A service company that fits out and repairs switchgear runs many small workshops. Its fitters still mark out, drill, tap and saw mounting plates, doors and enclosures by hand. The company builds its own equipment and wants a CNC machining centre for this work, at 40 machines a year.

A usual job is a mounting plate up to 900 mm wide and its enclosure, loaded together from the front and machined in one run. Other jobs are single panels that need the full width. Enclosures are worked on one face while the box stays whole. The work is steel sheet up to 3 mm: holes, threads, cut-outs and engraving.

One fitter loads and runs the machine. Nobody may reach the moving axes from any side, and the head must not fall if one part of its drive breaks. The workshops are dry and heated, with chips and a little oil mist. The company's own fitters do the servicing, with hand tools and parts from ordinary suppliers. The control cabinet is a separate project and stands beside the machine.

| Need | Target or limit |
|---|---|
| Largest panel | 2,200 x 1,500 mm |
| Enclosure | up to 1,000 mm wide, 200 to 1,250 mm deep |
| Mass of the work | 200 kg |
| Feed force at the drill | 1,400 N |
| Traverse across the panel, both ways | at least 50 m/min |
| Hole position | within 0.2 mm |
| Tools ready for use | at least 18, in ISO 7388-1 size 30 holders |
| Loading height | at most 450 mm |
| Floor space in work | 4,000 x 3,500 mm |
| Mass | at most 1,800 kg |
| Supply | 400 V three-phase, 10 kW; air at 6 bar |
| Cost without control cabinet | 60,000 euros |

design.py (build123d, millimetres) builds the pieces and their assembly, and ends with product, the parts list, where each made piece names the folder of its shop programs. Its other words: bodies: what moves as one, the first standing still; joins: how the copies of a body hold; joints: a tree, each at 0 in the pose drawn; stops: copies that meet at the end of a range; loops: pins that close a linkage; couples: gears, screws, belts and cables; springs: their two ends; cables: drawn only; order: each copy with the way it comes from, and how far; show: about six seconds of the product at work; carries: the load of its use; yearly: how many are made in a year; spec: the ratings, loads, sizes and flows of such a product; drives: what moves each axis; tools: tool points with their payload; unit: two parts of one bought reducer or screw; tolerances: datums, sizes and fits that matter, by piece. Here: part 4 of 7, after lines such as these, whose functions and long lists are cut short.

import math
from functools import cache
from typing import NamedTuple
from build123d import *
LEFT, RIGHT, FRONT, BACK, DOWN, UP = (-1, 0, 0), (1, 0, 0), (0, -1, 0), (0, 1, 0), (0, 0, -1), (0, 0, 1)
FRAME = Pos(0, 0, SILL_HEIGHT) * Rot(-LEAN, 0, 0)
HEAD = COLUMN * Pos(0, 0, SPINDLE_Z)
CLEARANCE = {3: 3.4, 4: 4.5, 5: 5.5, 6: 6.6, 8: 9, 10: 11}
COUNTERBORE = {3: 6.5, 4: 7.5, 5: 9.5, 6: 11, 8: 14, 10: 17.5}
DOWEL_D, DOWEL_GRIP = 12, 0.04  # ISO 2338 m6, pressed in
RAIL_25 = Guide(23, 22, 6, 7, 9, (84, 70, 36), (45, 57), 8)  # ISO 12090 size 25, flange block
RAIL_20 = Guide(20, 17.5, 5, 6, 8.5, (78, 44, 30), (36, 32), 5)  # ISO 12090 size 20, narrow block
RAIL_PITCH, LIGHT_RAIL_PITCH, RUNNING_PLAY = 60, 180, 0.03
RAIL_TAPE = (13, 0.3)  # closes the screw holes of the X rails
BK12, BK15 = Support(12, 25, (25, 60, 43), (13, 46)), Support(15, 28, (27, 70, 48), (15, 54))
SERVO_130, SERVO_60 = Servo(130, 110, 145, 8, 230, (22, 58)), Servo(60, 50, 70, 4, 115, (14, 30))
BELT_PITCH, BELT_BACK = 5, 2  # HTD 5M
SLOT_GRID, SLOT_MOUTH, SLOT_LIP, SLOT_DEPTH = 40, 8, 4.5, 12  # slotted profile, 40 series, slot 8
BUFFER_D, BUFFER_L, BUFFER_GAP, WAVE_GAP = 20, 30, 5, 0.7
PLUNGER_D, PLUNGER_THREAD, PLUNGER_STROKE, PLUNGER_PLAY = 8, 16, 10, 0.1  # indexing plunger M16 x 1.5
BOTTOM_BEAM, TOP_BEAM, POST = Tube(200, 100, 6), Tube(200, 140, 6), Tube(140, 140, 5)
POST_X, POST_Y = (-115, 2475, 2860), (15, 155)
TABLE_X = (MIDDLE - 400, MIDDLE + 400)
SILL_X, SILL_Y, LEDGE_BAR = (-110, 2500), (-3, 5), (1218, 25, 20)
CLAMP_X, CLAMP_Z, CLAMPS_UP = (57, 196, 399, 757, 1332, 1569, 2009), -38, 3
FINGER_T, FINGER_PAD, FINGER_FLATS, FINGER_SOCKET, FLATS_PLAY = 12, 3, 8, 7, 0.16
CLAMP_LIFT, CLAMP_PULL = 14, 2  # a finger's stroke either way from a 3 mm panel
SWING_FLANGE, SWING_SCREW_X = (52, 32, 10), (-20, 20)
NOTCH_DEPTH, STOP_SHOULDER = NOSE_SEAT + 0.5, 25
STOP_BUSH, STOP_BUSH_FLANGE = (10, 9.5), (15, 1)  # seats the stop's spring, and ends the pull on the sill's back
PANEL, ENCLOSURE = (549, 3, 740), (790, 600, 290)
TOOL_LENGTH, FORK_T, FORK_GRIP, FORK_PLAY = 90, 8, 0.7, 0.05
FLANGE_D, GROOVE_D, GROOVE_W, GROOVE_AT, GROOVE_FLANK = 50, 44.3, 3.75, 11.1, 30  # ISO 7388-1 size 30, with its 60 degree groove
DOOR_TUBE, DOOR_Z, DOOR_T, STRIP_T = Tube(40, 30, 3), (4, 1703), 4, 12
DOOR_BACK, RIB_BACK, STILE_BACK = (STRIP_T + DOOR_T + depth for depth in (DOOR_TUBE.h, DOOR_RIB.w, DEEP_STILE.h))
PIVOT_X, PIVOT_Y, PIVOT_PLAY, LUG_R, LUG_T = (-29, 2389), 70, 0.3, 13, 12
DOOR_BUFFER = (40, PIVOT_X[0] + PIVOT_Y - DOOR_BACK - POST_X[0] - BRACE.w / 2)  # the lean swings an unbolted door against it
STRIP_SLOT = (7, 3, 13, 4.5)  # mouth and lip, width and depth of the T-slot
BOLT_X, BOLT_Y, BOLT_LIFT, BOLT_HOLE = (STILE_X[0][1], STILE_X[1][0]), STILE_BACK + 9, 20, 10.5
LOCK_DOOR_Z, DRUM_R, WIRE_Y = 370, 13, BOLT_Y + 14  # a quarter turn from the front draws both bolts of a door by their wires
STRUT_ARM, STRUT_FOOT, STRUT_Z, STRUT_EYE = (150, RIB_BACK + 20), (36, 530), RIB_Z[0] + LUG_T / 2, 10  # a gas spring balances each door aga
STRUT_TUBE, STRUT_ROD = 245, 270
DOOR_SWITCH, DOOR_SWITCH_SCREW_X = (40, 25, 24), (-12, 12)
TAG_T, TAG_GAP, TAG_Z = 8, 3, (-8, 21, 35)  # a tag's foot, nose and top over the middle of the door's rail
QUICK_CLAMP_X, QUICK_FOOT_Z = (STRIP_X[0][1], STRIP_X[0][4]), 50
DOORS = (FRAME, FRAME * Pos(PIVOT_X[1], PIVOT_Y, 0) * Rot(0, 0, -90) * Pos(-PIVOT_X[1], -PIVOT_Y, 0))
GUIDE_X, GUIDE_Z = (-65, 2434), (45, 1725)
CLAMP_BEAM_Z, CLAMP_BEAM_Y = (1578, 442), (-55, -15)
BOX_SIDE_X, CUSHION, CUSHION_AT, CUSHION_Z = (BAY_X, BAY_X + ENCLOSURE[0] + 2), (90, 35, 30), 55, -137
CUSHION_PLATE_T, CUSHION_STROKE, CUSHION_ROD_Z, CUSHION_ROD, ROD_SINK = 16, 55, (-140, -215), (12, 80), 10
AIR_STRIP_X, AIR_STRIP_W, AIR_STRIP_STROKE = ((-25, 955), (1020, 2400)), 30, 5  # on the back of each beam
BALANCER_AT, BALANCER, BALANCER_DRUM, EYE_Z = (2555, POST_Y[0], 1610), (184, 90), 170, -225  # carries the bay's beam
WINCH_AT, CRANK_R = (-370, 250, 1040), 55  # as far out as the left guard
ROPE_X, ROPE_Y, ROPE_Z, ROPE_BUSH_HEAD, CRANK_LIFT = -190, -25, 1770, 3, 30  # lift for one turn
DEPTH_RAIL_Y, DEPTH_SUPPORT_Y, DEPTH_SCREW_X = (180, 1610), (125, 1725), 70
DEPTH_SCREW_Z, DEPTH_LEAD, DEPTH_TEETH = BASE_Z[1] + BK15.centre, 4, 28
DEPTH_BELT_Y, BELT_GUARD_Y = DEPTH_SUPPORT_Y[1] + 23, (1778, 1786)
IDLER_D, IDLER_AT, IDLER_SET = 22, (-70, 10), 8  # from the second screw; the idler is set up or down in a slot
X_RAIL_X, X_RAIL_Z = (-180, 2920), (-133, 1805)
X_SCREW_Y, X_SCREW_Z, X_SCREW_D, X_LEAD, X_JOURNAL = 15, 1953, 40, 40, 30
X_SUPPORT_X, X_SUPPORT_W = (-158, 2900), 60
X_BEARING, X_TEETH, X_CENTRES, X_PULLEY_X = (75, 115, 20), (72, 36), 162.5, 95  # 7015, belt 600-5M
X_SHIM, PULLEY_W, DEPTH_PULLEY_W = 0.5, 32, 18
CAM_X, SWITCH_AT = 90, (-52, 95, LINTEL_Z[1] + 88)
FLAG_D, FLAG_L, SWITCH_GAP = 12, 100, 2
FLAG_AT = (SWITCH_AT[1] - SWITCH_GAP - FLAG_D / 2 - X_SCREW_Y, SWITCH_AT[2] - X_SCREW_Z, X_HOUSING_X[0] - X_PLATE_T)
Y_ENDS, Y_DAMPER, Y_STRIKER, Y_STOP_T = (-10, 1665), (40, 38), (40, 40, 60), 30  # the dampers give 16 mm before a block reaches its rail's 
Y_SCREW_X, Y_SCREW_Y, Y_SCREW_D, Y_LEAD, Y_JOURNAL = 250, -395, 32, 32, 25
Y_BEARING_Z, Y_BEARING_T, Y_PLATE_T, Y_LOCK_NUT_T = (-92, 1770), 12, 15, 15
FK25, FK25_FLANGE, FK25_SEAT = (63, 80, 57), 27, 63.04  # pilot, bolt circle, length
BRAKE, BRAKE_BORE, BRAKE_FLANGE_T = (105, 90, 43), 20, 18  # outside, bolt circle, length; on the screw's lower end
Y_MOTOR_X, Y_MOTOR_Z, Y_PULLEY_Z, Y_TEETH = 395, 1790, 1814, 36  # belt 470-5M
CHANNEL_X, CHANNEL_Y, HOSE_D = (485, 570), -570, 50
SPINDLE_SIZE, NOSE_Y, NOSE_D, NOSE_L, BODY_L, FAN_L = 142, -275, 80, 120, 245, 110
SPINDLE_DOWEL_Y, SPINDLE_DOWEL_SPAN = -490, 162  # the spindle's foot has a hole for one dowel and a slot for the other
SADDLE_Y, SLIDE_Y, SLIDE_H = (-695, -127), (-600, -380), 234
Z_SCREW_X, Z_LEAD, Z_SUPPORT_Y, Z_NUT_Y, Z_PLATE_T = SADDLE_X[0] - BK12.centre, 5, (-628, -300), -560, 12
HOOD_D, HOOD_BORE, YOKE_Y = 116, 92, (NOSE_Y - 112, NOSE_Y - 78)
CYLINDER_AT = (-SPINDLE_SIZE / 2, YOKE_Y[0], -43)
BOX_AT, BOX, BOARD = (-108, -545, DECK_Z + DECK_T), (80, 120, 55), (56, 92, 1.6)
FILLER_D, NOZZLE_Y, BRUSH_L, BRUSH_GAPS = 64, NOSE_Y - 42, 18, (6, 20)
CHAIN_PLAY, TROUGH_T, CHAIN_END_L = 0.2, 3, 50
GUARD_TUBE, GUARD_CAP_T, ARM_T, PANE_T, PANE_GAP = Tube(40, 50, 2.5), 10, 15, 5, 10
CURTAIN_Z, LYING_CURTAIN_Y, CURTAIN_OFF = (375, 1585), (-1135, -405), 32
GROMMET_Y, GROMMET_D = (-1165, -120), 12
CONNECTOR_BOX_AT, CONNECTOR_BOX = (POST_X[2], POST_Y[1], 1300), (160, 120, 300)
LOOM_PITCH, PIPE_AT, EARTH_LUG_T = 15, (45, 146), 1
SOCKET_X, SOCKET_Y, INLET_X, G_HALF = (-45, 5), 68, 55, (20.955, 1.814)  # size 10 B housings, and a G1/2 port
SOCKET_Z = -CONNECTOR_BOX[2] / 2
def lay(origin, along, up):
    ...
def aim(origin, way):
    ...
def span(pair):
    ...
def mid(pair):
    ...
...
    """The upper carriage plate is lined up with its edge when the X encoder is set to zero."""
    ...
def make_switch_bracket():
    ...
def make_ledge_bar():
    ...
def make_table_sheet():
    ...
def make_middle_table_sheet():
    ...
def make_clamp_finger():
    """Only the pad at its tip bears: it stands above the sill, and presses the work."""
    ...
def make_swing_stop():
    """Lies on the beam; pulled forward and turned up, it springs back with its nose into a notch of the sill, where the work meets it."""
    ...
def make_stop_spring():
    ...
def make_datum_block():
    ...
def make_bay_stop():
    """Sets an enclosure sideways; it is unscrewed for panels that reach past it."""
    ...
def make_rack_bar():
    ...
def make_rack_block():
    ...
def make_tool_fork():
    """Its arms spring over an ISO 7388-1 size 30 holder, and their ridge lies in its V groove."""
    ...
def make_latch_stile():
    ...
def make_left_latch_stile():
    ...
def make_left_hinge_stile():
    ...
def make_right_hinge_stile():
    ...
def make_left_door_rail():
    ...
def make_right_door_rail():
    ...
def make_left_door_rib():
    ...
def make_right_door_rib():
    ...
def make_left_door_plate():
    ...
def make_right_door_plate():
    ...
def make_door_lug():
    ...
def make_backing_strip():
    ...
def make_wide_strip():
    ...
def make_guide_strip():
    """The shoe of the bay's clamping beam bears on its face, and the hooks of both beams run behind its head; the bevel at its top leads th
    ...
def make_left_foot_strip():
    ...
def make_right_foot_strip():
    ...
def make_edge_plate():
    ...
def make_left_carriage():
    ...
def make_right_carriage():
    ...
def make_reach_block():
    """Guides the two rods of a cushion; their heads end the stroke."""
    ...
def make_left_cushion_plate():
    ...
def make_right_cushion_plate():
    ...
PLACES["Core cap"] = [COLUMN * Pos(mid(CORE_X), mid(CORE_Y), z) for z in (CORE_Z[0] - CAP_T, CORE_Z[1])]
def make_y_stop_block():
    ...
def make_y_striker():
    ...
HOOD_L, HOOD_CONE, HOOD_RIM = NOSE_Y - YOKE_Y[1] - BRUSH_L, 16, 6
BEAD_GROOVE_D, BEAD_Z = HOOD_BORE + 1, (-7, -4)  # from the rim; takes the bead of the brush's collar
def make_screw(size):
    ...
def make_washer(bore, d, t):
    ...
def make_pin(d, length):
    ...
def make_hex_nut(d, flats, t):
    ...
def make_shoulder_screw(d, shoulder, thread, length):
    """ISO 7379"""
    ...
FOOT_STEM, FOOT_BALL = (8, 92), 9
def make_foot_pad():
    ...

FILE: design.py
def make_foot_stem():
    """Leans with the machine, on a ball in its pad."""
    with BuildPart() as part:
        Sphere(FOOT_BALL)
        barrel(14, (0, FOOT_STEM[0]))
        barrel(20, FOOT_STEM)
    return part.part


def make_plug(d, wall):
    with BuildPart() as part:
        barrel(d + 5, (0, 2))
        barrel(d, (-wall, 0))
        barrel(d + 2, (-wall - 2, -wall))
    return part.part


def make_grommet():
    with BuildPart() as part:
        add(make_plug(GROMMET_D, GUARD_TUBE.wall))
        barrel(5, (-GUARD_TUBE.wall - 2, 2), Mode.SUBTRACT)
    return part.part


def make_stop_bush():
    """ISO 3547, flanged"""
    with BuildPart() as part:
        barrel(STOP_BUSH[0], (-STOP_BUSH[1], 0))
        barrel(STOP_BUSH_FLANGE[0], (-STOP_BUSH_FLANGE[1], 0))
        barrel(8.05, (-STOP_BUSH[1], 0), Mode.SUBTRACT)
    return part.part


def make_rope_bush():
    with BuildPart() as part:
        with BuildSketch():
            RegularPolygon(6.5, 6, major_radius=False)
        extrude(amount=-ROPE_BUSH_HEAD)
        barrel(10, (0, TOP_BEAM.wall))
        barrel(6.5, (-ROPE_BUSH_HEAD, TOP_BEAM.wall), Mode.SUBTRACT)
    return part.part


def make_earth_lug():
    with BuildPart() as part:
        barrel(11, (0, EARTH_LUG_T))
        block((0, 14), (-3, 3), (0, EARTH_LUG_T))
        block((12, 22), (-3, 3), (0, 6))
        barrel(5.3, (0, EARTH_LUG_T), Mode.SUBTRACT)
    return part.part


def make_switch_flag():
    with BuildPart() as part:
        barrel(FLAG_D, (0, FLAG_L))
        barrel(8, (-12, 0))
        for y in (-FLAG_D / 2, FLAG_D / 2 - 1):
            block(about(0, FLAG_D), (y, y + 1), (4, 14), Mode.SUBTRACT)
    return part.part


def make_oil_nozzle():
    with BuildPart() as part:
        barrel(5, (HOOD_BORE / 2 - HOOD_D / 2 - 2, 0))
        barrel(9, (0, 12))
        barrel(1.5, (HOOD_BORE / 2 - HOOD_D / 2 - 2, 8), Mode.SUBTRACT)
    return part.part


def make_buffer(d=BUFFER_D, length=BUFFER_L):
    with BuildPart() as part:
        barrel(d, (0, length))
        barrel(6, (-8, 0))
    return part.part


def make_y_damper():
    d, length = Y_DAMPER
    with BuildPart() as part:
        revolve(Plane.XZ * outline((4.25, 0), (0.4 * d, 0), (d / 2, length / 2, 30), (0.4 * d, length), (8, length), (8, 5), (4.25, 5)), axis=Axis.Z)
    return part.part


def rail_section(guide, play):
    w, h, groove = guide.w / 2 + play, guide.h, 0.12 * guide.w
    half = [(w, 0), (w, 0.25 * h), (w - groove, 0.38 * h + play), (w - groove, 0.58 * h - play), (w, 0.7 * h - play), (w, 0.92 * h + play), (w - 1.5, h + play)]
    return outline(*half, *[(-y, z) for y, z in half[::-1]])


def make_rail(guide, length, pitch, taped=False):
    holes = grid(rail_holes(length, pitch), [0], [guide.h])
    with BuildPart() as part:
        extrude(Plane.YZ * rail_section(guide, 0), amount=length)
        bores(guide.hole, holes, DOWN, guide.h)
        bores(COUNTERBORE[guide.screw], holes, DOWN, guide.sink)
        if taped:
            add(make_rail_tape(), mode=Mode.SUBTRACT)
    return part.part


def make_rail_tape():
    with BuildPart() as part:
        block((0, span(X_RAIL_X)), about(0, RAIL_TAPE[0]), (RAIL_25.h - RAIL_TAPE[1], RAIL_25.h))
    return part.part


def make_runner_block(guide):
    """The steel body between its two end seals."""
    length, width, height = guide.block
    with BuildPart() as part:
        block(about(0, length), about(0, 2.05 * guide.w), (guide.h / 4, height - 1))
        block(about(0, 0.72 * length), about(0, width), (height - 14, height))
        if guide == RAIL_25:  # grease nipple
            rounds(7, [(-length / 2, 0, height - 7)], LEFT, 10)
        extrude(Plane.YZ * rail_section(guide, RUNNING_PLAY), amount=length, both=True, mode=Mode.SUBTRACT)
        tapped(block_taps(guide))
    return part.part


def keyway(d, z):
    """DIN 6885, open to the shaft's end."""
    block((d / 2 - 3, d), (-3, 3), z, Mode.SUBTRACT)


def make_motor_case(servo):
    flange, body = 1.5 * servo.screw, servo.flange / 2
    notch = servo.circle / 2 * math.sqrt(0.5) - servo.screw
    quarter = [(body - 1, notch - 2), (notch, notch, servo.screw / 2), (notch - 2, body - 1)]
    with BuildPart() as part:
        extrude(slab((-body, body), (-body, body), servo.screw), amount=-flange)
        extrude(outline(*[c for turn in range(4) for c in [((x, -y, -x, y)[turn], (y, x, -y, -x)[turn], *r) for x, y, *r in quarter]]), amount=-0.8 * servo.length)
        barrel(0.85 * servo.flange, (-servo.length, 0))  # brake and encoder
        barrel(22, (-servo.length - 20, 0))  # the keyed socket of its one cable
        barrel(servo.pilot, (0, 3))
        bores(CLEARANCE[servo.screw], ring(servo.circle, CORNERS), DOWN, flange)
        barrel(0.55 * servo.flange + 1, (-0.65 * servo.length - 0.2, -0.1 * servo.length + 0.2), Mode.SUBTRACT)
        barrel(servo.shaft[0] + 0.06, (-0.75 * servo.length - 1, 3), Mode.SUBTRACT)
    return part.part


def make_motor_rotor(servo):
    with BuildPart() as part:
        barrel(servo.shaft[0], (-0.75 * servo.length, servo.shaft[1]))
        barrel(0.55 * servo.flange, (-0.65 * servo.length, -0.1 * servo.length))
        keyway(servo.shaft[0], (10, servo.shaft[1]))
    return part.part


def make_pulley(teeth, bore, width, set_screw=True):
    """HTD 5M with flanges; its parallel key is drawn as a part of it"""
    d = pitch_d(teeth) - 1.14
    with BuildPart() as part:
        barrel(d, (0, width))
        bores(3.2, [(x, y, 1.5) for x, y, _ in ring(d - 1, [360 * i / teeth for i in range(teeth)])], UP, width - 3)
        for z in (0, width - 1.5):
            barrel(d + 6, (z, z + 1.5))
        barrel(bore + 0.02, (0, width), Mode.SUBTRACT)
        block((bore / 2 - 2.9, bore / 2 + 1), (-2.99, 2.99), (2, width - 2))
        if set_screw:
            tapped(pulley_tap(teeth, bore, width))
    return part.part


def wheel(teeth, x=0):
    return (x, 0, pitch_d(teeth) / 2 - 0.55)


def make_belt(wheels, width):
    """Runs anticlockwise round its wheels, each a centre and a radius; a wheel on its back has a negative radius."""
    pairs = list(zip(wheels, wheels[1:] + wheels[:1]))
    runs = [math.atan2(b[1] - a[1], b[0] - a[0]) + math.asin((a[2] - b[2]) / math.dist(a[:2], b[:2])) for a, b in pairs]
    with BuildPart() as part:
        with BuildSketch():
            for grow, mode in ((BELT_BACK, Mode.ADD), (0, Mode.SUBTRACT)):
                def on(w, angle):
                    return (w[0] + (w[2] + grow) * math.sin(angle), w[1] - (w[2] + grow) * math.cos(angle))
                with BuildLine(mode=Mode.PRIVATE) as line:
                    for (a, b), onto, off in zip(pairs, runs, runs[1:] + runs[:1]):
                        wrap = (off - onto) % math.tau - math.tau * (b[2] < 0)
                        Line(on(a, onto), on(b, onto))
                        ThreePointArc(on(b, onto), on(b, onto + wrap / 2), on(b, off))
                make_face(line.edges(), mode=mode)
        extrude(amount=width / 2, both=True)
    return part.part


DEPTH_WHEELS = [wheel(DEPTH_TEETH), (span(TABLE_X) + IDLER_AT[0], -IDLER_AT[1], -IDLER_D / 2 - BELT_BACK - 0.02), wheel(DEPTH_TEETH, span(TABLE_X))]
IDLER_SEAT = BELT_GUARD_Y[0] - DEPTH_BELT_Y


def make_idler_stud():
    with BuildPart() as part:
        barrel(14, (-11, -8.1))
        barrel(10, (-9, 9))
        barrel(16, (8.1, IDLER_SEAT))
        barrel(8, (IDLER_SEAT, IDLER_SEAT + 19))
    return part.part


X_SCREW_X = (X_SUPPORT_X[0] - X_SUPPORT_W / 2 - 14, X_SUPPORT_X[1] + X_SUPPORT_W / 2 + 14)


def make_x_ball_screw():
    with BuildPart() as part:
        barrel(X_JOURNAL, X_SCREW_X)
        barrel(X_SCREW_D, (X_SUPPORT_X[0] + X_SUPPORT_W / 2, X_SUPPORT_X[1] - X_SUPPORT_W / 2 - 2))
        for x in X_SUPPORT_X:
            block((X_JOURNAL / 2 - 2, X_JOURNAL), about(0, X_JOURNAL), about(x, 16), Mode.SUBTRACT)
    return part.part


def make_x_ball_nut():
    with BuildPart() as part:
        barrel(X_BEARING[0], X_NUT_X)
        barrel(X_BEARING[0] + 12, (X_NUT_X[1] - 10, X_NUT_X[1]))
        barrel(X_SCREW_D + 0.1, X_NUT_X, Mode.SUBTRACT)
        keyway(X_BEARING[0], (X_NUT_X[0], X_PULLEY_X + PULLEY_W))
    return part.part


def make_bearing_outer_ring():
    bore, d, width = X_BEARING
    with BuildPart() as part:
        add(make_washer(d - 12, d, width))
        with Locations((0, 0, width / 2)):
            Torus((bore + d) / 4, 6.05, mode=Mode.SUBTRACT)
    return part.part


def make_bearing_inner_ring():
    """With its balls and their cage."""
    bore, d, width = X_BEARING
    with BuildPart() as part:
        add(make_washer(bore, bore + 12, width))
        with Locations((0, 0, width / 2)):
            Torus((bore + d) / 4, 6)
    return part.part


Y_THREAD = (FK25_FLANGE - 1, FK25_FLANGE + Y_LOCK_NUT_T + 2)
FK25_RING = (FK25_FLANGE - FK25[2] - 0.5, FK25_FLANGE + 0.5)


def make_y_ball_screw():
    """Its lower shoulder stands clear of the bearing, so that the lock nut there tensions it, whatever the plates' distance."""
    low, high = Y_BEARING_Z[0] - Y_THREAD[1], Y_BEARING_Z[1] + Y_THREAD[1]
    with BuildPart() as part:
        barrel(SERVO_130.shaft[0], (0, Y_PULLEY_Z + PULLEY_W + 2))
        barrel(BRAKE_BORE, (low - 27, 0))
        barrel(Y_JOURNAL, (low, high))
        barrel(Y_SCREW_D, (Y_BEARING_Z[0] - FK25_RING[0] + 1, Y_BEARING_Z[1] + FK25_RING[0]))
        keyway(SERVO_130.shaft[0], (Y_PULLEY_Z, Y_PULLEY_Z + PULLEY_W + 2))
        keyway(BRAKE_BORE, (low - 27, low))
    return part.part


def make_brake_case():
    with BuildPart() as part:
        barrel(BRAKE[0], (0, BRAKE[2]))
        barrel(34, (0, BRAKE[2]), Mode.SUBTRACT)
        barrel(72, (8 - RUNNING_PLAY, 18 + RUNNING_PLAY), Mode.SUBTRACT)
        clear(part, BRAKE_AT, "Brake screw", sunk=5)
    return part.part


def make_brake_rotor():
    """The friction disc on its keyed hub."""
    with BuildPart() as part:
        barrel(32, (-1, 22))
        barrel(70, (8, 18))
        barrel(BRAKE_BORE - 0.01, (-1, 22), Mode.SUBTRACT)
        block((-BRAKE_BORE / 2 - 1, 2.9 - BRAKE_BORE / 2), (-2.99, 2.99), (1, 20))
    return part.part


def make_flanged_nut(bore, d, length, flange, flats, t, name, place):
    with BuildPart() as part:
        barrel(flange, (-t, 0))
        block(about(0, flange), about(0, flats), (-t, 0), Mode.INTERSECT)
        barrel(d, (0, length - t))
        barrel(bore + 0.1, (-t, length), Mode.SUBTRACT)
        clear(part, place, name)
    return part.part


def make_z_ball_screw():
    half = BK12.size[0] / 2 + 0.5
    with BuildPart() as part:
        barrel(BK12.bore, (SADDLE_Y[0] + 23, Z_SUPPORT_Y[1] + half + 2))
        barrel(16, (Z_SUPPORT_Y[0] + half, Z_SUPPORT_Y[1] - half))
    return part.part


def make_depth_lead_screw():
    half = BK15.size[0] / 2 + 0.5
    end = DEPTH_SUPPORT_Y[1] + half + DEPTH_PULLEY_W
    with BuildPart() as part:
        barrel(12, (end, end + 18))
        barrel(BK15.bore, (DEPTH_SUPPORT_Y[0] - half - 9, end))
        barrel(20, (DEPTH_SUPPORT_Y[0] + half, DEPTH_SUPPORT_Y[1] - half))
        keyway(BK15.bore, (end - DEPTH_PULLEY_W, end))
        block((BK15.bore / 2 - 3, 10), (-3, 3), (end, end + 18), Mode.SUBTRACT)
    return part.part


def race(bore, z, play=0, mode=Mode.ADD):
    """The turning part of a bearing unit: two inner rings with their balls."""
    barrel(bore + 7 + 2 * play, z, mode)
    barrel(bore + 13 + 2 * play, about(mid(z), span(z) / 2 + 2 * play), mode)


def make_bearing_ring(bore, z, turn=(0, 0, 0)):
    with BuildPart() as part:
        with Locations(Rot(*turn)):
            race(bore, z)
            barrel(bore - 0.01, z, Mode.SUBTRACT)
    return part.part


def make_foot_bearing(unit):
    length, width, height = unit.size
    with BuildPart() as part:
        block(about(0, length), about(0, width), (-unit.centre, 4))
        block(about(0, length), about(0, unit.pattern[1] - 12), (0, height - unit.centre))
        with Locations(Rot(0, 90, 0)):
            race(unit.bore, about(0, length + 1), RUNNING_PLAY, Mode.SUBTRACT)
        bores(CLEARANCE[6], grid(*[about(0, v) for v in unit.pattern], [4]), DOWN, height)
    return part.part

def make_flange_bearing():
    with BuildPart() as part:
        extrude(slab(about(0, FK25[1]), about(0, FK25[1]), 10), amount=FK25_FLANGE)
        barrel(FK25[0], (FK25_FLANGE - FK25[2], 0))
        race(Y_JOURNAL, FK25_RING, RUNNING_PLAY, Mode.SUBTRACT)
        clear(part, PLACES["Y bearing unit"][1], "Y bearing screw", sunk=FK25_FLANGE)
    return part.part


def make_coupling():
    with BuildPart() as part:
        barrel(30, (15, 28))
        barrel(26, (28, 40))
        barrel(30, (40, 53))
        barrel(SERVO_60.shaft[0], (15, 32), Mode.SUBTRACT)
        barrel(12, (32, 53), Mode.SUBTRACT)
        for z in ((15, 28), (40, 53)):
            block((0, 15), about(0, 1.5), z, Mode.SUBTRACT)
        bores(CLEARANCE[3], COUPLING_TAPS.mouths, FRONT, 15)
        bores(COUNTERBORE[3], [(x, -4.5, z) for x, y, z in COUPLING_TAPS.mouths], FRONT, 15)
        tapped(COUPLING_TAPS)
    return part.part


HOLDER_AT = HEAD * lay((0, NOSE_Y, 0), RIGHT, BACK)


def taper(play=0, mode=Mode.ADD):
    """ISO 30, 7:24, with its M12 pull stud."""
    revolve(Plane.XZ * outline((0, 0), (15.875, 0), (8.9, -47.8), (4.5 + play, -47.8), (4.5 + play, -66), (6.5, -67), (6.5, -72), (0, -72)), axis=Axis.Z, mode=mode)


def make_tool_holder():
    """ISO 7388-1 size 30 with an ER20 collet chuck and a 6 mm cutter."""
    rim = GROOVE_W + (FLANGE_D - GROOVE_D) * math.tan(math.radians(GROOVE_FLANK))
    root, mouth = about(GROOVE_AT, GROOVE_W), about(GROOVE_AT, rim)
    with BuildPart() as part:
        taper()
        barrel(31.75, (0, 3.2))
        barrel(FLANGE_D, (3.2, 19.1))
        revolve(Plane.XZ * outline((FLANGE_D / 2, mouth[0]), (FLANGE_D / 2, mouth[1]), (GROOVE_D / 2, root[1]), (GROOVE_D / 2, root[0])), axis=Axis.Z, mode=Mode.SUBTRACT)
        barrel(25, (19.1, 40))
        barrel(32, (40, 60))
        barrel(6, (60, TOOL_LENGTH))
    return part.part


def spindle_shaft(play=0, mode=Mode.ADD):
    rounds(50 + 2 * play, [(0, NOSE_Y, 0)], FRONT, NOSE_L + BODY_L - 20 + play, mode)
    rounds(66 + 2 * play, [(0, NOSE_Y - 20 + play, 0)], FRONT, 40 + 2 * play, mode)
    rounds(76 + 12 * play, [(0, NOSE_Y - NOSE_L - 30 + play, 0)], FRONT, 150 + 2 * play, mode)


def make_spindle_case():
    half, body = SPINDLE_SIZE / 2, (NOSE_Y - NOSE_L - BODY_L, NOSE_Y - NOSE_L)
    with BuildPart() as part:
        extrude(at_y(body[1]) * slab((-half, half), (-half, half), 8), amount=BODY_L)
        block((half - 14, half), (body[1] - 195, body[1]), (-90, 90))
        rounds(NOSE_D, [(0, body[1], 0)], BACK, NOSE_L - 1)
        extrude(Plane.YZ.offset(-half) * slab((-600, -470), (-8, 60), 6), amount=-50)  # connector box
        spindle_shaft(0.05, Mode.SUBTRACT)
        clear(part, HEAD, "Spindle screw")
        ream(part, HEAD, "Spindle dowel", grip=-0.01)
        with BuildSketch(Plane.YZ.offset(half)), Locations((SPINDLE_DOWEL_Y, SPINDLE_DOWEL_SPAN / 2)):
            SlotOverall(10, DOWELS["Spindle dowel"].d + 0.02, rotation=90)
        extrude(amount=-14, mode=Mode.SUBTRACT)
        tapped(SPINDLE_TAPS, SPINDLE_SIDE_TAPS, FAN_TAPS, SENSOR_TAPS)
    return part.part


def make_spindle_fan():
    with BuildPart() as part:
        extrude(at_y(FAN_Y) * slab(about(0, SPINDLE_SIZE), about(0, SPINDLE_SIZE), 8), amount=3)
        rounds(136, [(0, FAN_Y, 0)], FRONT, FAN_L)
        with BuildSketch(at_y(FAN_Y - FAN_L)):  # grille
            for radius in range(64, 16, -8):
                Circle(radius)
                Circle(radius - 5, mode=Mode.SUBTRACT)
            for turn in (0, 45, 90, 135):
                Rectangle(140, 4, rotation=turn, mode=Mode.SUBTRACT)
        extrude(amount=-FAN_L, mode=Mode.SUBTRACT)
        clear(part, HEAD, "Fan screw")
    return part.part


def make_clamp_sensor():
    with BuildPart() as part:
        barrel(SENSOR_TAPS.d, (-12, 14))
        with BuildSketch():
            RegularPolygon(6.5, 6, major_radius=False)
        extrude(amount=4)
    return part.part


def make_spindle_shaft():
    with BuildPart() as part:
        spindle_shaft()
        with BuildSketch(Plane.XY):
            add(outline((0, NOSE_Y), (15.875, NOSE_Y), (8.9, NOSE_Y - 47.8), (7, NOSE_Y - 47.8), (7, NOSE_Y - 74), (0, NOSE_Y - 74)))
        revolve(axis=Axis.Y, mode=Mode.SUBTRACT)
    return part.part


def hood_guides(play, y, mode):
    for z in (-23, 23):
        block((-31, -24 + play), y, about(z, 7 + 2 * play), mode)


def make_hood_cylinder():
    with BuildPart() as part:
        block((-30, 0), (-172, -12), (-30, 30))
        bores(10.06, grid([-15], [-12], (-12, 12)), FRONT, 150)
        hood_guides(RUNNING_PLAY, (-172, -12), Mode.SUBTRACT)
        clear(part, CYLINDER, "Cylinder screw", sunk=6)
    return part.part


def make_hood_piston():
    """The table, on two rails that run in the body's ball guides, with the end plate and the rods."""
    with BuildPart() as part:
        block((-42, -1), (-10, 0), (-29, 29))
        block((-42, -30.5), (-170, 0), (-29, 29))
        hood_guides(0, (-170, 0), Mode.ADD)
        rounds(10, grid([-15], [-10], (-12, 12)), FRONT, 152)
        bores(11, [Vector(mouth) - Vector(CYLINDER_AT) + Vector(-30, 0, 0) for mouth in SPINDLE_SIDE_TAPS.mouths], LEFT, 12)
        tapped(CYLINDER_TAPS)
    return part.part


def make_hood_brush():
    """Its collar snaps into the hood; the air comes in through its gaps, and sweeps past the cutter."""
    gaps, width = BRUSH_GAPS
    collar, bead = HOOD_BORE / 2 - 0.05, BEAD_GROOVE_D / 2 - 0.1
    with BuildPart() as part:
        with BuildSketch(Plane.XZ):
            add(outline((0, BEAD_Z[0]), (collar, BEAD_Z[0]), (bead, BEAD_Z[1] - 1), (bead, BEAD_Z[1]), (collar, BEAD_Z[1]), (collar, 0), (0, 0)))
        revolve(axis=Axis.Z)
        barrel(HOOD_BORE + 2 * HOOD_RIM, (0, BRUSH_L))
        barrel(HOOD_BORE - 3, (BEAD_Z[0], 3), Mode.SUBTRACT)
        barrel(HOOD_BORE, (3, BRUSH_L), Mode.SUBTRACT)
        with Locations((0, 0, 4)), PolarLocations(HOOD_BORE / 2, gaps, 30):
            Box(4 * HOOD_RIM, width, BRUSH_L, align=(Align.CENTER, Align.CENTER, Align.MIN), mode=Mode.SUBTRACT)
    return part.part


PISTON_Y = (40, 60)


def make_swing_cylinder():
    with BuildPart() as part:
        rounds(20, [(0, 0.5, 0)], BACK, span(SILL_Y))
        rounds(30, [(0, span(SILL_Y), 0)], BACK, 72)
        extrude(at_y(span(SILL_Y) + SWING_FLANGE[2]) * slab(about(0, SWING_FLANGE[0]), about(0, SWING_FLANGE[1]), 4), amount=SWING_FLANGE[2])
        clear(part, PLACES["Swing cylinder"][0], "Swing cylinder screw")
        bores(12.06, [(0, 0, 0)], BACK, 40)
        bores(25.06, [(0, PISTON_Y[0] - CLAMP_LIFT, 0)], BACK, span(PISTON_Y) + CLAMP_LIFT + CLAMP_PULL)
    return part.part


def make_swing_piston():
    with BuildPart() as part:
        rounds(25, [(0, PISTON_Y[0], 0)], BACK, span(PISTON_Y))
        bores(12.06, [(0, PISTON_Y[0], 0)], BACK, 10)
        bores(16.1, [(0, PISTON_Y[0] + 7.95, 0)], BACK, 6.1)
    return part.part


def make_swing_rod():
    with BuildPart() as part:
        rounds(12, ROD_TAP.mouths, BACK, PISTON_Y[0] + 20)
        rounds(16, [(0, PISTON_Y[0] + 8, 0)], BACK, 6)
        for x in (-FINGER_FLATS / 2 - 4, FINGER_FLATS / 2):
            block((x, x + 4), (-FINGER_PAD - FINGER_SOCKET, -FINGER_PAD), (-8, 8), Mode.SUBTRACT)
        tapped(ROD_TAP)
    return part.part


def make_slot_nut():
    with BuildPart() as part:
        extrude(Plane.YZ * outline((9.5, -SLOT_LIP), (-9.5, -SLOT_LIP), (-9.5, -6), (-4.5, -11), (4.5, -11), (9.5, -6)), amount=10, both=True)
        tapped(SLOT_NUT_TAP)
    return part.part


def make_lock_screw():
    with BuildPart() as part:
        barrel(8, (0, 55))
        barrel(24, (55, 61))
        bores(6, [(x, y, 55) for x, y, _ in ring(27, range(0, 360, 60))], UP, 6)
    return part.part


def make_lock_lever():
    with BuildPart() as part:
        barrel(10, (0, 56))
        barrel(19, (56, 74))
        extrude(Plane.XZ * outline((0, 62), (80, 68, 2), (80, 76, 2), (0, 74)), amount=6, both=True)
    return part.part


def make_hand_valve():
    with BuildPart() as part:
        extrude(slab((-30, 30), (-25, 0), 2), amount=19, both=True)
        rounds(13, [(-37, -12, 0)], RIGHT, 74)
        rounds(10, [(0, -16, -19)], DOWN, 2)
        clear(part, PLACES["Hand valve"][0], "Valve screw", sunk=20)
    return part.part


def make_air_cushion():
    x, z = about(0, CUSHION[0]), about(0, CUSHION[2])
    with BuildPart() as part:
        extrude(at_y(CUSHION[1]) * outline((x[0], z[1]), (x[0], z[0], 8), (x[1], z[0], 8), (x[1], z[1])), amount=CUSHION[1])
        tapped(CUSHION_TAPS)
    return part.part


def make_rod_plunger():
    with BuildPart() as part:
        barrel(3, (0, 1.5))
        barrel(6, (1.5, 14))
        block((-3, 3), (-0.5, 0.5), (12.5, 14), Mode.SUBTRACT)
    return part.part


def make_side_screw():
    with BuildPart() as part:
        barrel(8, (0, 75))
        barrel(14, (75, 87))
        rounds(6, [(-42, 0, 81)], RIGHT, 84)
    return part.part


def make_slide_knob():
    with BuildPart() as part:
        barrel(6, (-20, 0))
        barrel(14, (0, 10))
        barrel(32, (10, 22))
        bores(8, [(x, y, 10) for x, y, _ in ring(36, range(0, 360, 60))], UP, 12)
    return part.part


def make_air_strip_case(i):
    """A channel with a flat hose behind its pad."""
    length, w = span(AIR_STRIP_X[i]), AIR_STRIP_W
    with BuildPart() as part:
        block((0, length), (0, 5), about(0, w))
        block((20, length - 20), (0, 4 + AIR_STRIP_STROKE), about(0, w))
        block((22, length - 22), (1, 3 + AIR_STRIP_STROKE), about(0, w - 4), Mode.SUBTRACT)
        block((22, length - 22), (1, 4 + AIR_STRIP_STROKE), about(0, w - 9.9), Mode.SUBTRACT)
        clear(part, AIR_STRIPS[i], "Air strip screw")
    return part.part


def make_air_strip_pad(i):
    x, w = (22.05, span(AIR_STRIP_X[i]) - 22.05), AIR_STRIP_W
    with BuildPart() as part:
        block(x, (1, 3), about(0, w - 4.1))
        block(x, (1, -CLAMP_BEAM_Y[1] - AIR_STRIP_STROKE), about(0, w - 10))
    return part.part


def make_plunger_case():
    with BuildPart() as part:
        barrel(PLUNGER_THREAD, (-24, 0))
        with BuildSketch(Plane.XY.offset(-10)):
            RegularPolygon(9.5, 6, major_radius=False)
        extrude(amount=-6)
        barrel(PLUNGER_D + 2 * RUNNING_PLAY, (-24, 0), Mode.SUBTRACT)
        barrel(PLUNGER_D + 3.1, (-11 - PLUNGER_STROKE, -9), Mode.SUBTRACT)
    return part.part


def make_plunger_pin():
    with BuildPart() as part:
        barrel(PLUNGER_D, (-30, PLUNGER_STROKE))
        chamfer(part.edges().sort_by(Axis.Z)[-1], 0.8)
        barrel(PLUNGER_D + 3, (-11, -9))
        barrel(25, (-36, -24))
    return part.part


ROPE_PLANE = BALANCER_AT[1] - mid(CLAMP_BEAM_Y)


def make_balancer_case():
    d, depth = BALANCER
    with BuildPart() as part:
        barrel(d, (0, depth))
        fillet(part.edges().sort_by(Axis.Z)[-1], 8)
        extrude(slab((-d / 2 + 1, -20), (-112, 112), 8), amount=6)
        barrel(BALANCER_DRUM + 6, about(ROPE_PLANE, 50.1), Mode.SUBTRACT)
        barrel(20, (0, depth))
        bores(8, [(-BALANCER_DRUM / 2, 0, ROPE_PLANE)], FRONT, d / 2)
        clear(part, BALANCER_CASE, "Balancer screw")
    return part.part


def make_balancer_drum():
    """With the spiral spring inside it."""
    with BuildPart() as part:
        barrel(BALANCER_DRUM - 3, about(ROPE_PLANE, 50))
        barrel(20 + 2 * RUNNING_PLAY, about(ROPE_PLANE, 50), Mode.SUBTRACT)
    return part.part


def make_eye_bolt():
    with BuildPart() as part:
        barrel(6, (-11, 0))
        barrel(16, (0, 6))
        with Locations(Pos(0, 0, 14) * Rot(90, 0, 0)):
            Torus(8, 3)
    return part.part


def make_quick_clamp():
    """A toggle clamp on a hammer foot: that goes into a backing strip's T-slot, is turned a quarter, and wedges there when the toggle presses."""
    mouth, lip, width, depth = STRIP_SLOT
    with BuildPart() as part:
        rounds(width - 0.2, [(0, lip, QUICK_FOOT_Z)], BACK, depth - 0.5)
        block(about(0, width), (lip, lip + depth), about(QUICK_FOOT_Z, mouth - 0.4), Mode.INTERSECT)
        rounds(mouth - 0.6, [(0, 0, QUICK_FOOT_Z)], BACK, lip + 1)
        block((-19, 19), (-8, 0), (14, 90))
        extrude(Plane.YZ * outline((-8, 20), (-8, 84), (-34, 70, 6), (-34, 30, 6)), amount=13, both=True)
        extrude(Plane.YZ * outline((-20, 40), (-32, 40), (-32, -18, 4), (-20, -18)), amount=7, both=True)
        extrude(Plane.YZ * outline((-18, 66), (-32, 66), (-44, 144, 4), (-34, 144, 4)), amount=6, both=True)
        rounds(16, [(0, -PANEL[1], -9)], FRONT, 20)
    return part.part


def make_bolt_case():
    back = STILE_BACK - BOLT_Y
    with BuildPart() as part:
        block((-14, 14), (back, back + 3), (10, 135))
        block((-9, 9), (back, 8), (10, 100))
        barrel(10.2, (10, 96), Mode.SUBTRACT)
        block((-3.1, 3.1), (0, 8), (42, 48 + BOLT_LIFT), Mode.SUBTRACT)
        clear(part, PLACES["Door bolt case"][0], "Bolt case screw")
    return part.part


def make_door_bolt():
    with BuildPart() as part:
        barrel(10, (-16, 70))
        rounds(6, [(0, 0, 45)], BACK, WIRE_Y - BOLT_Y + 3)
    return part.part


LOCK_FRONT, DRUM_AT = STRIP_T - 2 - STILE_BACK, WIRE_Y - STILE_BACK


def make_door_lock_case():
    with BuildPart() as part:
        extrude(slab((-14, 14), (-38, 38), 6), amount=4)
        barrel(16, (LOCK_FRONT, DRUM_AT - 4))
        barrel(8.06, (LOCK_FRONT, DRUM_AT), Mode.SUBTRACT)
        barrel(14, (LOCK_FRONT, LOCK_FRONT + 16), Mode.SUBTRACT)
        clear(part, PLACES["Door lock case"][0], "Lock case screw")
    return part.part


def make_door_lock_drum():
    """Its front end takes a cabinet key, square 8."""
    with BuildPart() as part:
        block(about(0, 8), about(0, 8), (LOCK_FRONT + 1, LOCK_FRONT + 15.95))
        barrel(8, (LOCK_FRONT + 15, DRUM_AT))
        barrel(2 * DRUM_R - 1.5, about(DRUM_AT, 7.9))
    return part.part


def make_door_switch():
    with BuildPart() as part:
        extrude(slab(about(0, DOOR_SWITCH[0]), (0, DOOR_SWITCH[1]), 2), amount=-DOOR_SWITCH[2])
        clear(part, PLACES["Door switch"][0], "Door switch screw", sunk=5)
    return part.part


def make_door_switch_tag():
    """The switch's coded actuator: its nose reaches over the door's rail, and faces the switch when the door is shut."""
    face, (foot, nose, top) = STRIP_T + DOOR_SWITCH[1] + TAG_GAP - DOOR_BACK, TAG_Z
    with BuildPart() as part:
        extrude(Plane.YZ * outline((0, foot), (TAG_T, foot, 2), (TAG_T, top, 2), (face, top, 2), (face, nose), (0, nose)), amount=DOOR_SWITCH[0] / 2, both=True)
        clear(part, PLACES["Door switch tag"][0], "Tag screw")
    return part.part


def strut_eye():
    barrel(16, about(0, STRUT_EYE - 0.2))
    barrel(8.1, about(0, STRUT_EYE), Mode.SUBTRACT)


def make_strut_tube():
    with BuildPart() as part:
        rounds(8, [(6, 0, 0)], RIGHT, 20)
        rounds(22, [(25, 0, 0)], RIGHT, STRUT_TUBE - 25)
        bores(18.06, [(35, 0, 0)], RIGHT, STRUT_TUBE - 45)
        bores(8.06, [(35, 0, 0)], RIGHT, STRUT_TUBE)
        strut_eye()
    return part.part


def make_strut_rod():
    with BuildPart() as part:
        rounds(8, [(6, 0, 0)], RIGHT, STRUT_ROD - 6)
        rounds(18, [(STRUT_ROD, 0, 0)], LEFT, 12)
        strut_eye()
    return part.part


def make_winch_case():
    with BuildPart() as part:
        extrude(slab((-30, 50), (POST_Y[1] + 8 - WINCH_AT[1], 30), 6), amount=-95)
        barrel(12.06, (-70, 0), Mode.SUBTRACT)
        barrel(24.2, (-60.1, -29.9), Mode.SUBTRACT)
        bores(8, [(0, 0, -80)], RIGHT, 50)
        tapped(WINCH_TAPS)
    return part.part


def make_winch_worm():
    with BuildPart() as part:
        barrel(12, (-68, CRANK_TAP.mouths[0][2]))
        barrel(24, (-60, -30))
        for y in (-FINGER_FLATS / 2 - 4, FINGER_FLATS / 2):
            block((-8, 8), (y, y + 4), (8, 20), Mode.SUBTRACT)
        tapped(CRANK_TAP)
    return part.part


def make_pane_clamp():
    with BuildPart() as part:
        extrude(Plane.YZ * outline((-22, 0), (22, 0), (22, 58, 21), (-22, 58, 21)), amount=13, both=True)
        block(about(0, PANE_T), (-22, 22), (PANE_GAP, 58), Mode.SUBTRACT)
        tapped(PANE_CLAMP_TAP)
    return part.part


def make_light_curtain(length):
    with BuildPart() as part:
        extrude(slab((-15, 15), (-18, 18), 6), amount=length)
        barrel(20, (-12, length + 12))
    return part.part


def make_curtain_bracket():
    with BuildPart() as part:
        extrude(outline((0, -16), (CURTAIN_OFF + 16, -16, 15), (CURTAIN_OFF + 16, 16, 15), (0, 16)), amount=8)
        block((0, 4), (-12, 12), (0, 40))
        bores(20, [(CURTAIN_OFF, 0, 0)], UP, 8)
        clear(part, PLACES["Curtain bracket"][0], "Curtain screw")
        tapped(BRACKET_TAP)
    return part.part


def make_reset_button():
    with BuildPart() as part:
        block((-20, 20), (-18, 18), (0, 24))
        rounds(22, [(-20, 0, 12)], LEFT, 12)
        clear(part, RESET_AT, "Reset button screw", sunk=5)
    return part.part


def make_limit_switch():
    with BuildPart() as part:
        barrel(12, (0, 50))
    return part.part


TOP_GLANDS = [(0, 15 + LOOM_PITCH * k) for k in range(7)] + [(-25, 105), (-40, 15), (-60, 15), (-40, 35), (-60, 35)]
BOTTOM_GLANDS = [(x, 12) for x in (-72, -48, 65, -60, 25)]
VALVE_PORTS = [(-73, 34 + 10 * i) for i in range(len(CLAMP_X))]


def make_connector_box():
    """The cables from the console plug in underneath; the air inlet is G1/2, and the pipe takes the extractor's hose."""
    width, depth, height = CONNECTOR_BOX
    with BuildPart() as part:
        extrude(at_y(depth) * slab(about(0, width), about(0, height), 8), amount=depth)
        extrude(at_y(depth - 2) * slab(about(0, width - 4), about(0, height - 4), 6), amount=depth - 4, mode=Mode.SUBTRACT)
        block((-55, 55), (0, 3), about(0, height + 144))
        block(about(0, width - 16), (2, depth - 2), (SOCKET_Z, SOCKET_Z + 8))  # gland plate
        rounds(30, [(INLET_X, SOCKET_Y, SOCKET_Z)], DOWN, 30)
        bores(G_HALF[0], [(INLET_X, SOCKET_Y, SOCKET_Z - 30)], UP, 15)
        tapped(SOCKET_TAPS)
        rounds(HOSE_D + 4, [(*PIPE_AT, -height / 2)], UP, height)
        bores(HOSE_D, [(*PIPE_AT, -height / 2)], UP, height)
        rounds(LOOM_PITCH - 1, [(*gland, height / 2) for gland in TOP_GLANDS], UP, 20)
        rounds(11, [(*gland, -height / 2) for gland in BOTTOM_GLANDS], DOWN, 15)
        rounds(8, [(*port, -height / 2) for port in VALVE_PORTS], DOWN, 15)
        bores(22, [(-30, depth, 80)], FRONT, 2)
        clear(part, FRAME * Pos(*CONNECTOR_BOX_AT), "Connector box screw")
    return part.part


STOP_BUTTON_AT = FRAME * Pos(*CONNECTOR_BOX_AT) * aim((-30, CONNECTOR_BOX[1], 80), BACK)


def make_supply_socket():
    """A bulkhead housing with its keyed insert."""
    with BuildPart() as part:
        extrude(slab(about(0, 43), about(0, 93), 4), amount=-4)
        extrude(slab(about(0, 43), about(0, 73), 5), amount=-29)
        extrude(Plane.XY.offset(-12) * slab(about(0, 35), about(0, 65), 3), amount=-17, mode=Mode.SUBTRACT)
        rounds(2.5, grid((-8, 8), range(-20, 21, 10), [-12]), DOWN, 10)
        block((14, 18), about(20, 4), (-26, -12))
        clear(part, PLACES["Supply socket"][0], "Socket screw")
    return part.part


def make_stop_button():
    with BuildPart() as part:
        barrel(22, (-40, 0))
        barrel(30, (0, 18))
        barrel(40, (18, 32))
        fillet(part.edges().sort_by(Axis.Z)[-1], 8)
    return part.part


GLAND_X = (-18, 0, 18)


def make_junction_box():
    width, length, height = BOX
    with BuildPart() as part:
        extrude(slab(about(0, width), about(0, length), 5), amount=height - 10)
        extrude(Plane.XY.offset(3) * slab(about(0, width - 5), about(0, length - 5), 3), amount=height, mode=Mode.SUBTRACT)
        rounds(10, LID_TAPS.mouths, DOWN, height - 12)
        rounds(6.5, BOX_TAPS.mouths, DOWN, 6)
        bores(10, [(x, y, 30) for x in GLAND_X for y in (-length / 2, length / 2 - 3)], BACK, 3)
        tapped(LID_TAPS, BOX_TAPS)
        clear(part, JUNCTION, "Junction box screw")
    return part.part


def make_junction_lid():
    width, length, height = BOX
    with BuildPart() as part:
        extrude(Plane.XY.offset(height - 10) * slab(about(0, width), about(0, length), 5), amount=10)
        extrude(Plane.XY.offset(height - 10) * slab(about(0, width - 24), about(0, length - 24), 3), amount=7, mode=Mode.SUBTRACT)
        clear(part, JUNCTION, "Lid screw", sunk=5)
    return part.part


def make_oiler():
    """A metering pump under its clear reservoir."""
    with BuildPart() as part:
        block((-26, 26), (-32, 32), (0, 14))
        extrude(Plane.XY.offset(14) * slab((-32, 32), (-35, 35), 8), amount=58)
        extrude(Plane.XY.offset(17) * slab((-29, 29), (-32, 32), 5), amount=52, mode=Mode.SUBTRACT)
        barrel(24, (72, 78))
        tapped(OILER_TAPS)
    return part.part


def make_oiler_cap():
    with BuildPart() as part:
        barrel(28, (74, 90))
        barrel(24, (74, 78), Mode.SUBTRACT)
    return part.part


def make_head_valve():
    with BuildPart() as part:
        block((0, 30), (-35, 35), (-14, 14))
        block((4, 26), (35, 62), (-12, 12))
        clear(part, HEAD_VALVE, "Head valve screw")
    return part.part


def make_hose_cuff():
    with BuildPart() as part:
        barrel(62, (3, 160))
        barrel(0.945 * HOSE_D, (3, 160), Mode.SUBTRACT)
    return part.part


def chain_band(chain, thickness):
    with BuildSketch() as sketch:
        with Locations((0, 0)):
            Circle(chain.radius + thickness / 2)
            Circle(chain.radius - thickness / 2, mode=Mode.SUBTRACT)
        Rectangle(4 * chain.radius, 4 * chain.radius, align=(Align.MIN, Align.CENTER), mode=Mode.SUBTRACT)
        for length, side in ((chain.fixed, -1), (chain.moving, 1)):
            with Locations((0, side * chain.radius)):
                Rectangle(length, thickness, align=(Align.MIN, Align.CENTER))
    return sketch.sketch


def channel(part, axis, x, side, name):
    chain, place = CHAINS[axis]
    floor, rim, inner = chain.reach, chain.radius, chain.w / 2 + CHAIN_PLAY
    block(x, sorted((side * floor, side * rim)), about(0, 2 * (inner + TROUGH_T)))
    block(x, sorted((side * (floor - TROUGH_T), 0)), about(0, 2 * inner), Mode.SUBTRACT)
    clear(part, place, name)


def make_trough(axis):
    """The chain's fixed end is clipped into its far end, where slots take the ties that relieve the cables."""
    chain = CHAINS[axis][0]
    with BuildPart() as part:
        channel(part, axis, chain.trough, -1, f"{axis} trough screw")
        with BuildSketch(at_y(TROUGH_T - chain.reach)), Locations(*[(x, z) for x in chain.screws for z in about(0, chain.w - 30)]):
            SlotCenterToCenter(5, CLEARANCE[4])
        extrude(amount=TROUGH_T, mode=Mode.SUBTRACT)
        with Locations((chain.trough[1] - 10, TROUGH_T / 2 - chain.reach, 0)), Locations(*[(0, 0, z) for z in range(8 - chain.w // 2, chain.w // 2 - 7, 10)]):
            Box(8, TROUGH_T, 3, mode=Mode.SUBTRACT)
    return part.part


def make_chain_end(axis):
    end = CHAINS[axis][0].moving
    with BuildPart() as part:
        channel(part, axis, (end - CHAIN_END_L, end), 1, f"{axis} chain end screw")
    return part.part


def make_chain(chain):
    """Two side bands, and the cross bars of the links between them."""
    inner = chain.w - 6
    bend = round(math.pi * chain.radius / chain.link)
    with BuildPart() as part:
        extrude(chain_band(chain, chain.h), amount=chain.w / 2, both=True)
        extrude(chain_band(chain, chain.h - 6), amount=inner / 2, both=True, mode=Mode.SUBTRACT)
        legs = [(length - 30 - (i + 0.35) * chain.link, side * chain.radius) for length, side in ((chain.fixed, -1), (chain.moving, 1)) for i in range(int((length - 30) / chain.link))]
        with Locations(*legs):
            Box(0.6 * chain.link, chain.h + 2, inner, mode=Mode.SUBTRACT)
        with PolarLocations(chain.radius, bend, 90 + 90 / bend, 180):
            Box(chain.h + 6, 0.5 * chain.link, inner, mode=Mode.SUBTRACT)
    return part.part


# The work
def make_mounting_plate():
    width, t, height = PANEL
    with BuildPart() as part:
        block((0, width), (0, t), (0, height))
        for x in (0, width - 18):
            for z in ((0, 14), (44, 56), (height - 56, height - 44), (height - 14, height)):
                block((x, x + 18), (0, t), z, Mode.SUBTRACT)
        bores(9, grid((12, width - 12), [0], (29, height / 2, height - 29)), BACK, t)
    return part.part


def make_enclosure():
    width, depth, height = ENCLOSURE
    with BuildPart() as part:
        block((0, width), (0, depth), (0, height))
        block((-1, width + 1), (-1, depth + 1), (height - 18, height - 15), Mode.SUBTRACT)
        block((4, width - 4), (4, depth - 4), (height - 20, height - 13))
        block((1.5, width - 1.5), (1.5, depth - 1.5), (1.5, height - 21), Mode.SUBTRACT)
        block((5.5, width - 5.5), (5.5, depth - 5.5), (height - 22, height - 1.5), Mode.SUBTRACT)
    return part.part


def copies(name, piece):
    return [place * piece for place in PLACES[name]]


def screw_set(name):
    return copies(name, make_screw(SIZES[name]))


if __name__ == "__main__":
    assembly = Compound(children=[
        FRAME * make_bottom_beam(),  # Bottom beam-1
        FRAME * make_top_beam(),  # Top beam-1
        FRAME * make_left_post(),  # Left post-1
        FRAME * make_right_post(),  # Right post-1
        FRAME * make_end_post(),  # End post-1
        FRAME * make_cross_beam(),  # Cross beam-1
        FRAME * make_table_end(),  # Table end-1
        FRAME * make_sill_plate(),  # Sill plate-1
        FRAME * make_winch_plate(),  # Winch plate-1
        FRAME * make_infill_sheet(),  # Infill sheet-1
        FRAME * make_belt_guard(),  # Belt guard-1
        *copies("Depth rail pad", make_depth_rail_pad()),  # Depth rail pad
        *copies("Strut lug", make_strut_lug()),  # Strut lug
        *copies("Side beam", make_side_beam()),  # Side beam
        *copies("Middle side beam", make_middle_side_beam()),  # Middle side beam
        *copies("Leg stub", make_leg_stub()),  # Leg stub
        *copies("Toe plate", make_toe_plate()),  # Toe plate
        *copies("Ledge", make_ledge()),  # Ledge
        *copies("Leg", make_leg()),  # Leg
        *copies("Foot plate", make_foot_plate()),  # Foot plate
        *copies("Support pad", make_support_pad()),  # Support pad
        *copies("Ledge bar", make_ledge_bar()),  # Ledge bar
        *copies("Table beam", make_table_beam()),  # Table beam
        *copies("Table bearer", make_table_bearer()),  # Table bearer
        *copies("Bottom beam cap", make_bottom_beam_cap()),  # Bottom beam cap
        *copies("Top beam cap", make_top_beam_cap()),  # Top beam cap
        *copies("Side beam cap", make_side_beam_cap()),  # Side beam cap
        *copies("X rail pad", make_x_rail_pad()),  # X rail pad
        *copies("X end pad", make_x_end_pad()),  # X end pad
        *copies("Hinge lug", make_hinge_lug()),  # Hinge lug
        *copies("Guard arm", make_guard_arm()),  # Guard arm
        *copies("Outrigger", make_outrigger()),  # Outrigger
        *copies("Outrigger flange", make_outrigger_flange()),  # Outrigger flange
        *copies("Door stop", make_door_stop()),  # Door stop
        *copies("Foot stem", make_foot_stem()),  # Foot stem
        *copies("Foot pad", make_foot_pad()),  # Foot pad
        BRACES[0] * make_left_brace(),  # Left brace-1
        BRACES[1] * make_right_brace(),  # Right brace-1
        BRACES[2] * make_end_brace(),  # End brace-1
        *copies("Foot nut", make_hex_nut(20, 30, 10)),  # Foot nut
        FRAME * make_fascia(),  # Fascia-1
        FRAME * make_fascia_lip(),  # Fascia lip-1
        FRAME * make_chain_tray(),  # Chain tray-1
        FRAME * make_cable_tray(),  # Cable tray-1
        FRAME * make_reference_cam(),  # Reference cam-1
        FRAME * make_switch_bracket(),  # Switch bracket-1
        FRAME * make_datum_block(),  # Datum block-1
        FRAME * make_bay_stop(),  # Bay stop-1
        FRAME * make_rack_bar(),  # Rack bar-1
        *copies("Fascia end", make_fascia_end()),  # Fascia end
        *copies("X screw support", make_x_screw_support()),  # X screw support
        *copies("Table sheet", make_table_sheet()),  # Table sheet
        *copies("Middle table sheet", make_middle_table_sheet()),  # Middle table sheet
        *copies("Rack block", make_rack_block()),  # Rack block
        *copies("Tool fork", make_tool_fork()),  # Tool fork
        *copies("Tool holder", make_tool_holder()),  # Tool holder
        *copies("Swing cylinder", make_swing_cylinder()),  # Swing cylinder
        *copies("Swing cylinder piston", make_swing_piston()),  # Swing cylinder piston
        *copies("Swing cylinder rod", make_swing_rod()),  # Swing cylinder rod
        *copies("Clamp finger", make_clamp_finger()),  # Clamp finger
        *copies("Swing stop", make_swing_stop()),  # Swing stop
        *copies("Stop spring", make_stop_spring()),  # Stop spring
        *copies("Stop bush", make_stop_bush()),  # Stop bush
        *copies("Stop shoulder screw", make_shoulder_screw(8, STOP_SHOULDER, 6, 11)),  # Stop shoulder screw
        *copies("Hinge pin", make_pin(DOWEL_D, 2 * LUG_T)),  # Hinge pin
        *copies("Door buffer", make_buffer(*DOOR_BUFFER)),  # Door buffer
        *copies("Guide buffer", make_buffer()),  # Guide buffer
        *copies("X buffer", make_buffer()),  # X buffer

        *copies("Y damper", make_y_damper()),  # Y damper
        *copies("Y stop block", make_y_stop_block()),  # Y stop block
        HEAD * make_y_striker(),  # Y striker-1
        *copies("Z buffer", make_buffer(length=20)),  # Z buffer
        *copies("Depth buffer", make_buffer()),  # Depth buffer
        FRAME * aim(SWITCH_AT, BACK) * make_limit_switch(),  # Limit switch-1
        FRAME * aim(SWITCH_AT, BACK) * Pos(0, 0, 40) * make_hex_nut(12, 18, 6),  # Switch nut-1
        X_AXIS * aim(FLAG_AT, DOWN) * make_switch_flag(),  # Switch flag-1
        FRAME * Pos(*CONNECTOR_BOX_AT) * make_connector_box(),  # Connector box-1
        STOP_BUTTON_AT * make_stop_button(),  # Emergency stop button-1
        *copies("Left door rib", make_left_door_rib()),  # Left door rib
        *copies("Right door rib", make_right_door_rib()),  # Right door rib
        *copies("Door lock case", make_door_lock_case()),  # Door lock case
        *copies("Door lock drum", make_door_lock_drum()),  # Door lock drum
        *copies("Door switch", make_door_switch()),  # Door switch
        *copies("Door switch tag", make_door_switch_tag()),  # Door switch tag
        STRUTS[0][0] * make_strut_tube(),  # Left strut tube-1
        STRUTS[0][1] * make_strut_rod(),  # Left strut rod-1
        STRUTS[1][0] * make_strut_tube(),  # Right strut tube-1
        STRUTS[1][1] * make_strut_rod(),  # Right strut rod-1
        *copies("Strut pin", make_shoulder_screw(8, STRUT_EYE, 6, 11)),  # Strut pin
        *copies("Latch stile", make_latch_stile()),  # Latch stile
        *copies("Left latch stile", make_left_latch_stile()),  # Left latch stile
        *copies("Left hinge stile", make_left_hinge_stile()),  # Left hinge stile
        *copies("Right hinge stile", make_right_hinge_stile()),  # Right hinge stile
        *copies("Left door rail", make_left_door_rail()),  # Left door rail
        *copies("Right door rail", make_right_door_rail()),  # Right door rail
        *copies("Door lug", make_door_lug()),  # Door lug
        *copies("Backing strip", make_backing_strip()),  # Backing strip
        *copies("Door bolt case", make_bolt_case()),  # Door bolt case
        *copies("Door bolt", make_door_bolt()),  # Door bolt
        *copies("Quick clamp", make_quick_clamp()),  # Quick clamp
        DOORS[0] * make_left_door_plate(),  # Left door plate-1
        DOORS[0] * make_wide_strip(),  # Wide strip-1
        GUIDE_STRIP_AT * make_guide_strip(),  # Guide strip-1
        DOORS[0] * make_left_foot_strip(),  # Left foot strip-1
        DOORS[1] * make_right_door_plate(),  # Right door plate-1
        DOORS[1] * make_right_foot_strip(),  # Right foot strip-1
        DOORS[1] * make_edge_plate(),  # Edge plate-1
        *copies("Guide rail", make_rail(RAIL_20, span(GUIDE_Z), RAIL_PITCH)),  # Guide rail
        *copies("Guide runner block", make_runner_block(RAIL_20)),  # Guide runner block
        CARRIAGES[0] * make_left_carriage(),  # Left carriage-1
        CARRIAGES[1] * make_right_carriage(),  # Right carriage-1
        *copies("Coupling", make_coupling()),  # Coupling
        *copies("Lock screw", make_lock_screw()),  # Lock screw
        *copies("Lock lever", make_lock_lever()),  # Lock lever
        *copies("Reach block", make_reach_block()),  # Reach block
        *copies("Hand valve", make_hand_valve()),  # Hand valve
        *copies("Air cushion", make_air_cushion()),  # Air cushion
        CUSHION_UNITS[0] * make_left_cushion_plate(),  # Left cushion plate-1
        CUSHION_UNITS[1] * make_right_cushion_plate(),  # Right cushion plate-1
        *copies("Cushion rod", make_shoulder_screw(*CUSHION_ROD, 10, CUSHION_PLATE_T)),  # Cushion rod
        *copies("Rod plunger", make_rod_plunger()),  # Rod plunger
        *copies("Slide knob", make_slide_knob()),  # Slide knob
        SIDE_SCREW_AT * make_side_screw(),  # Side screw-1
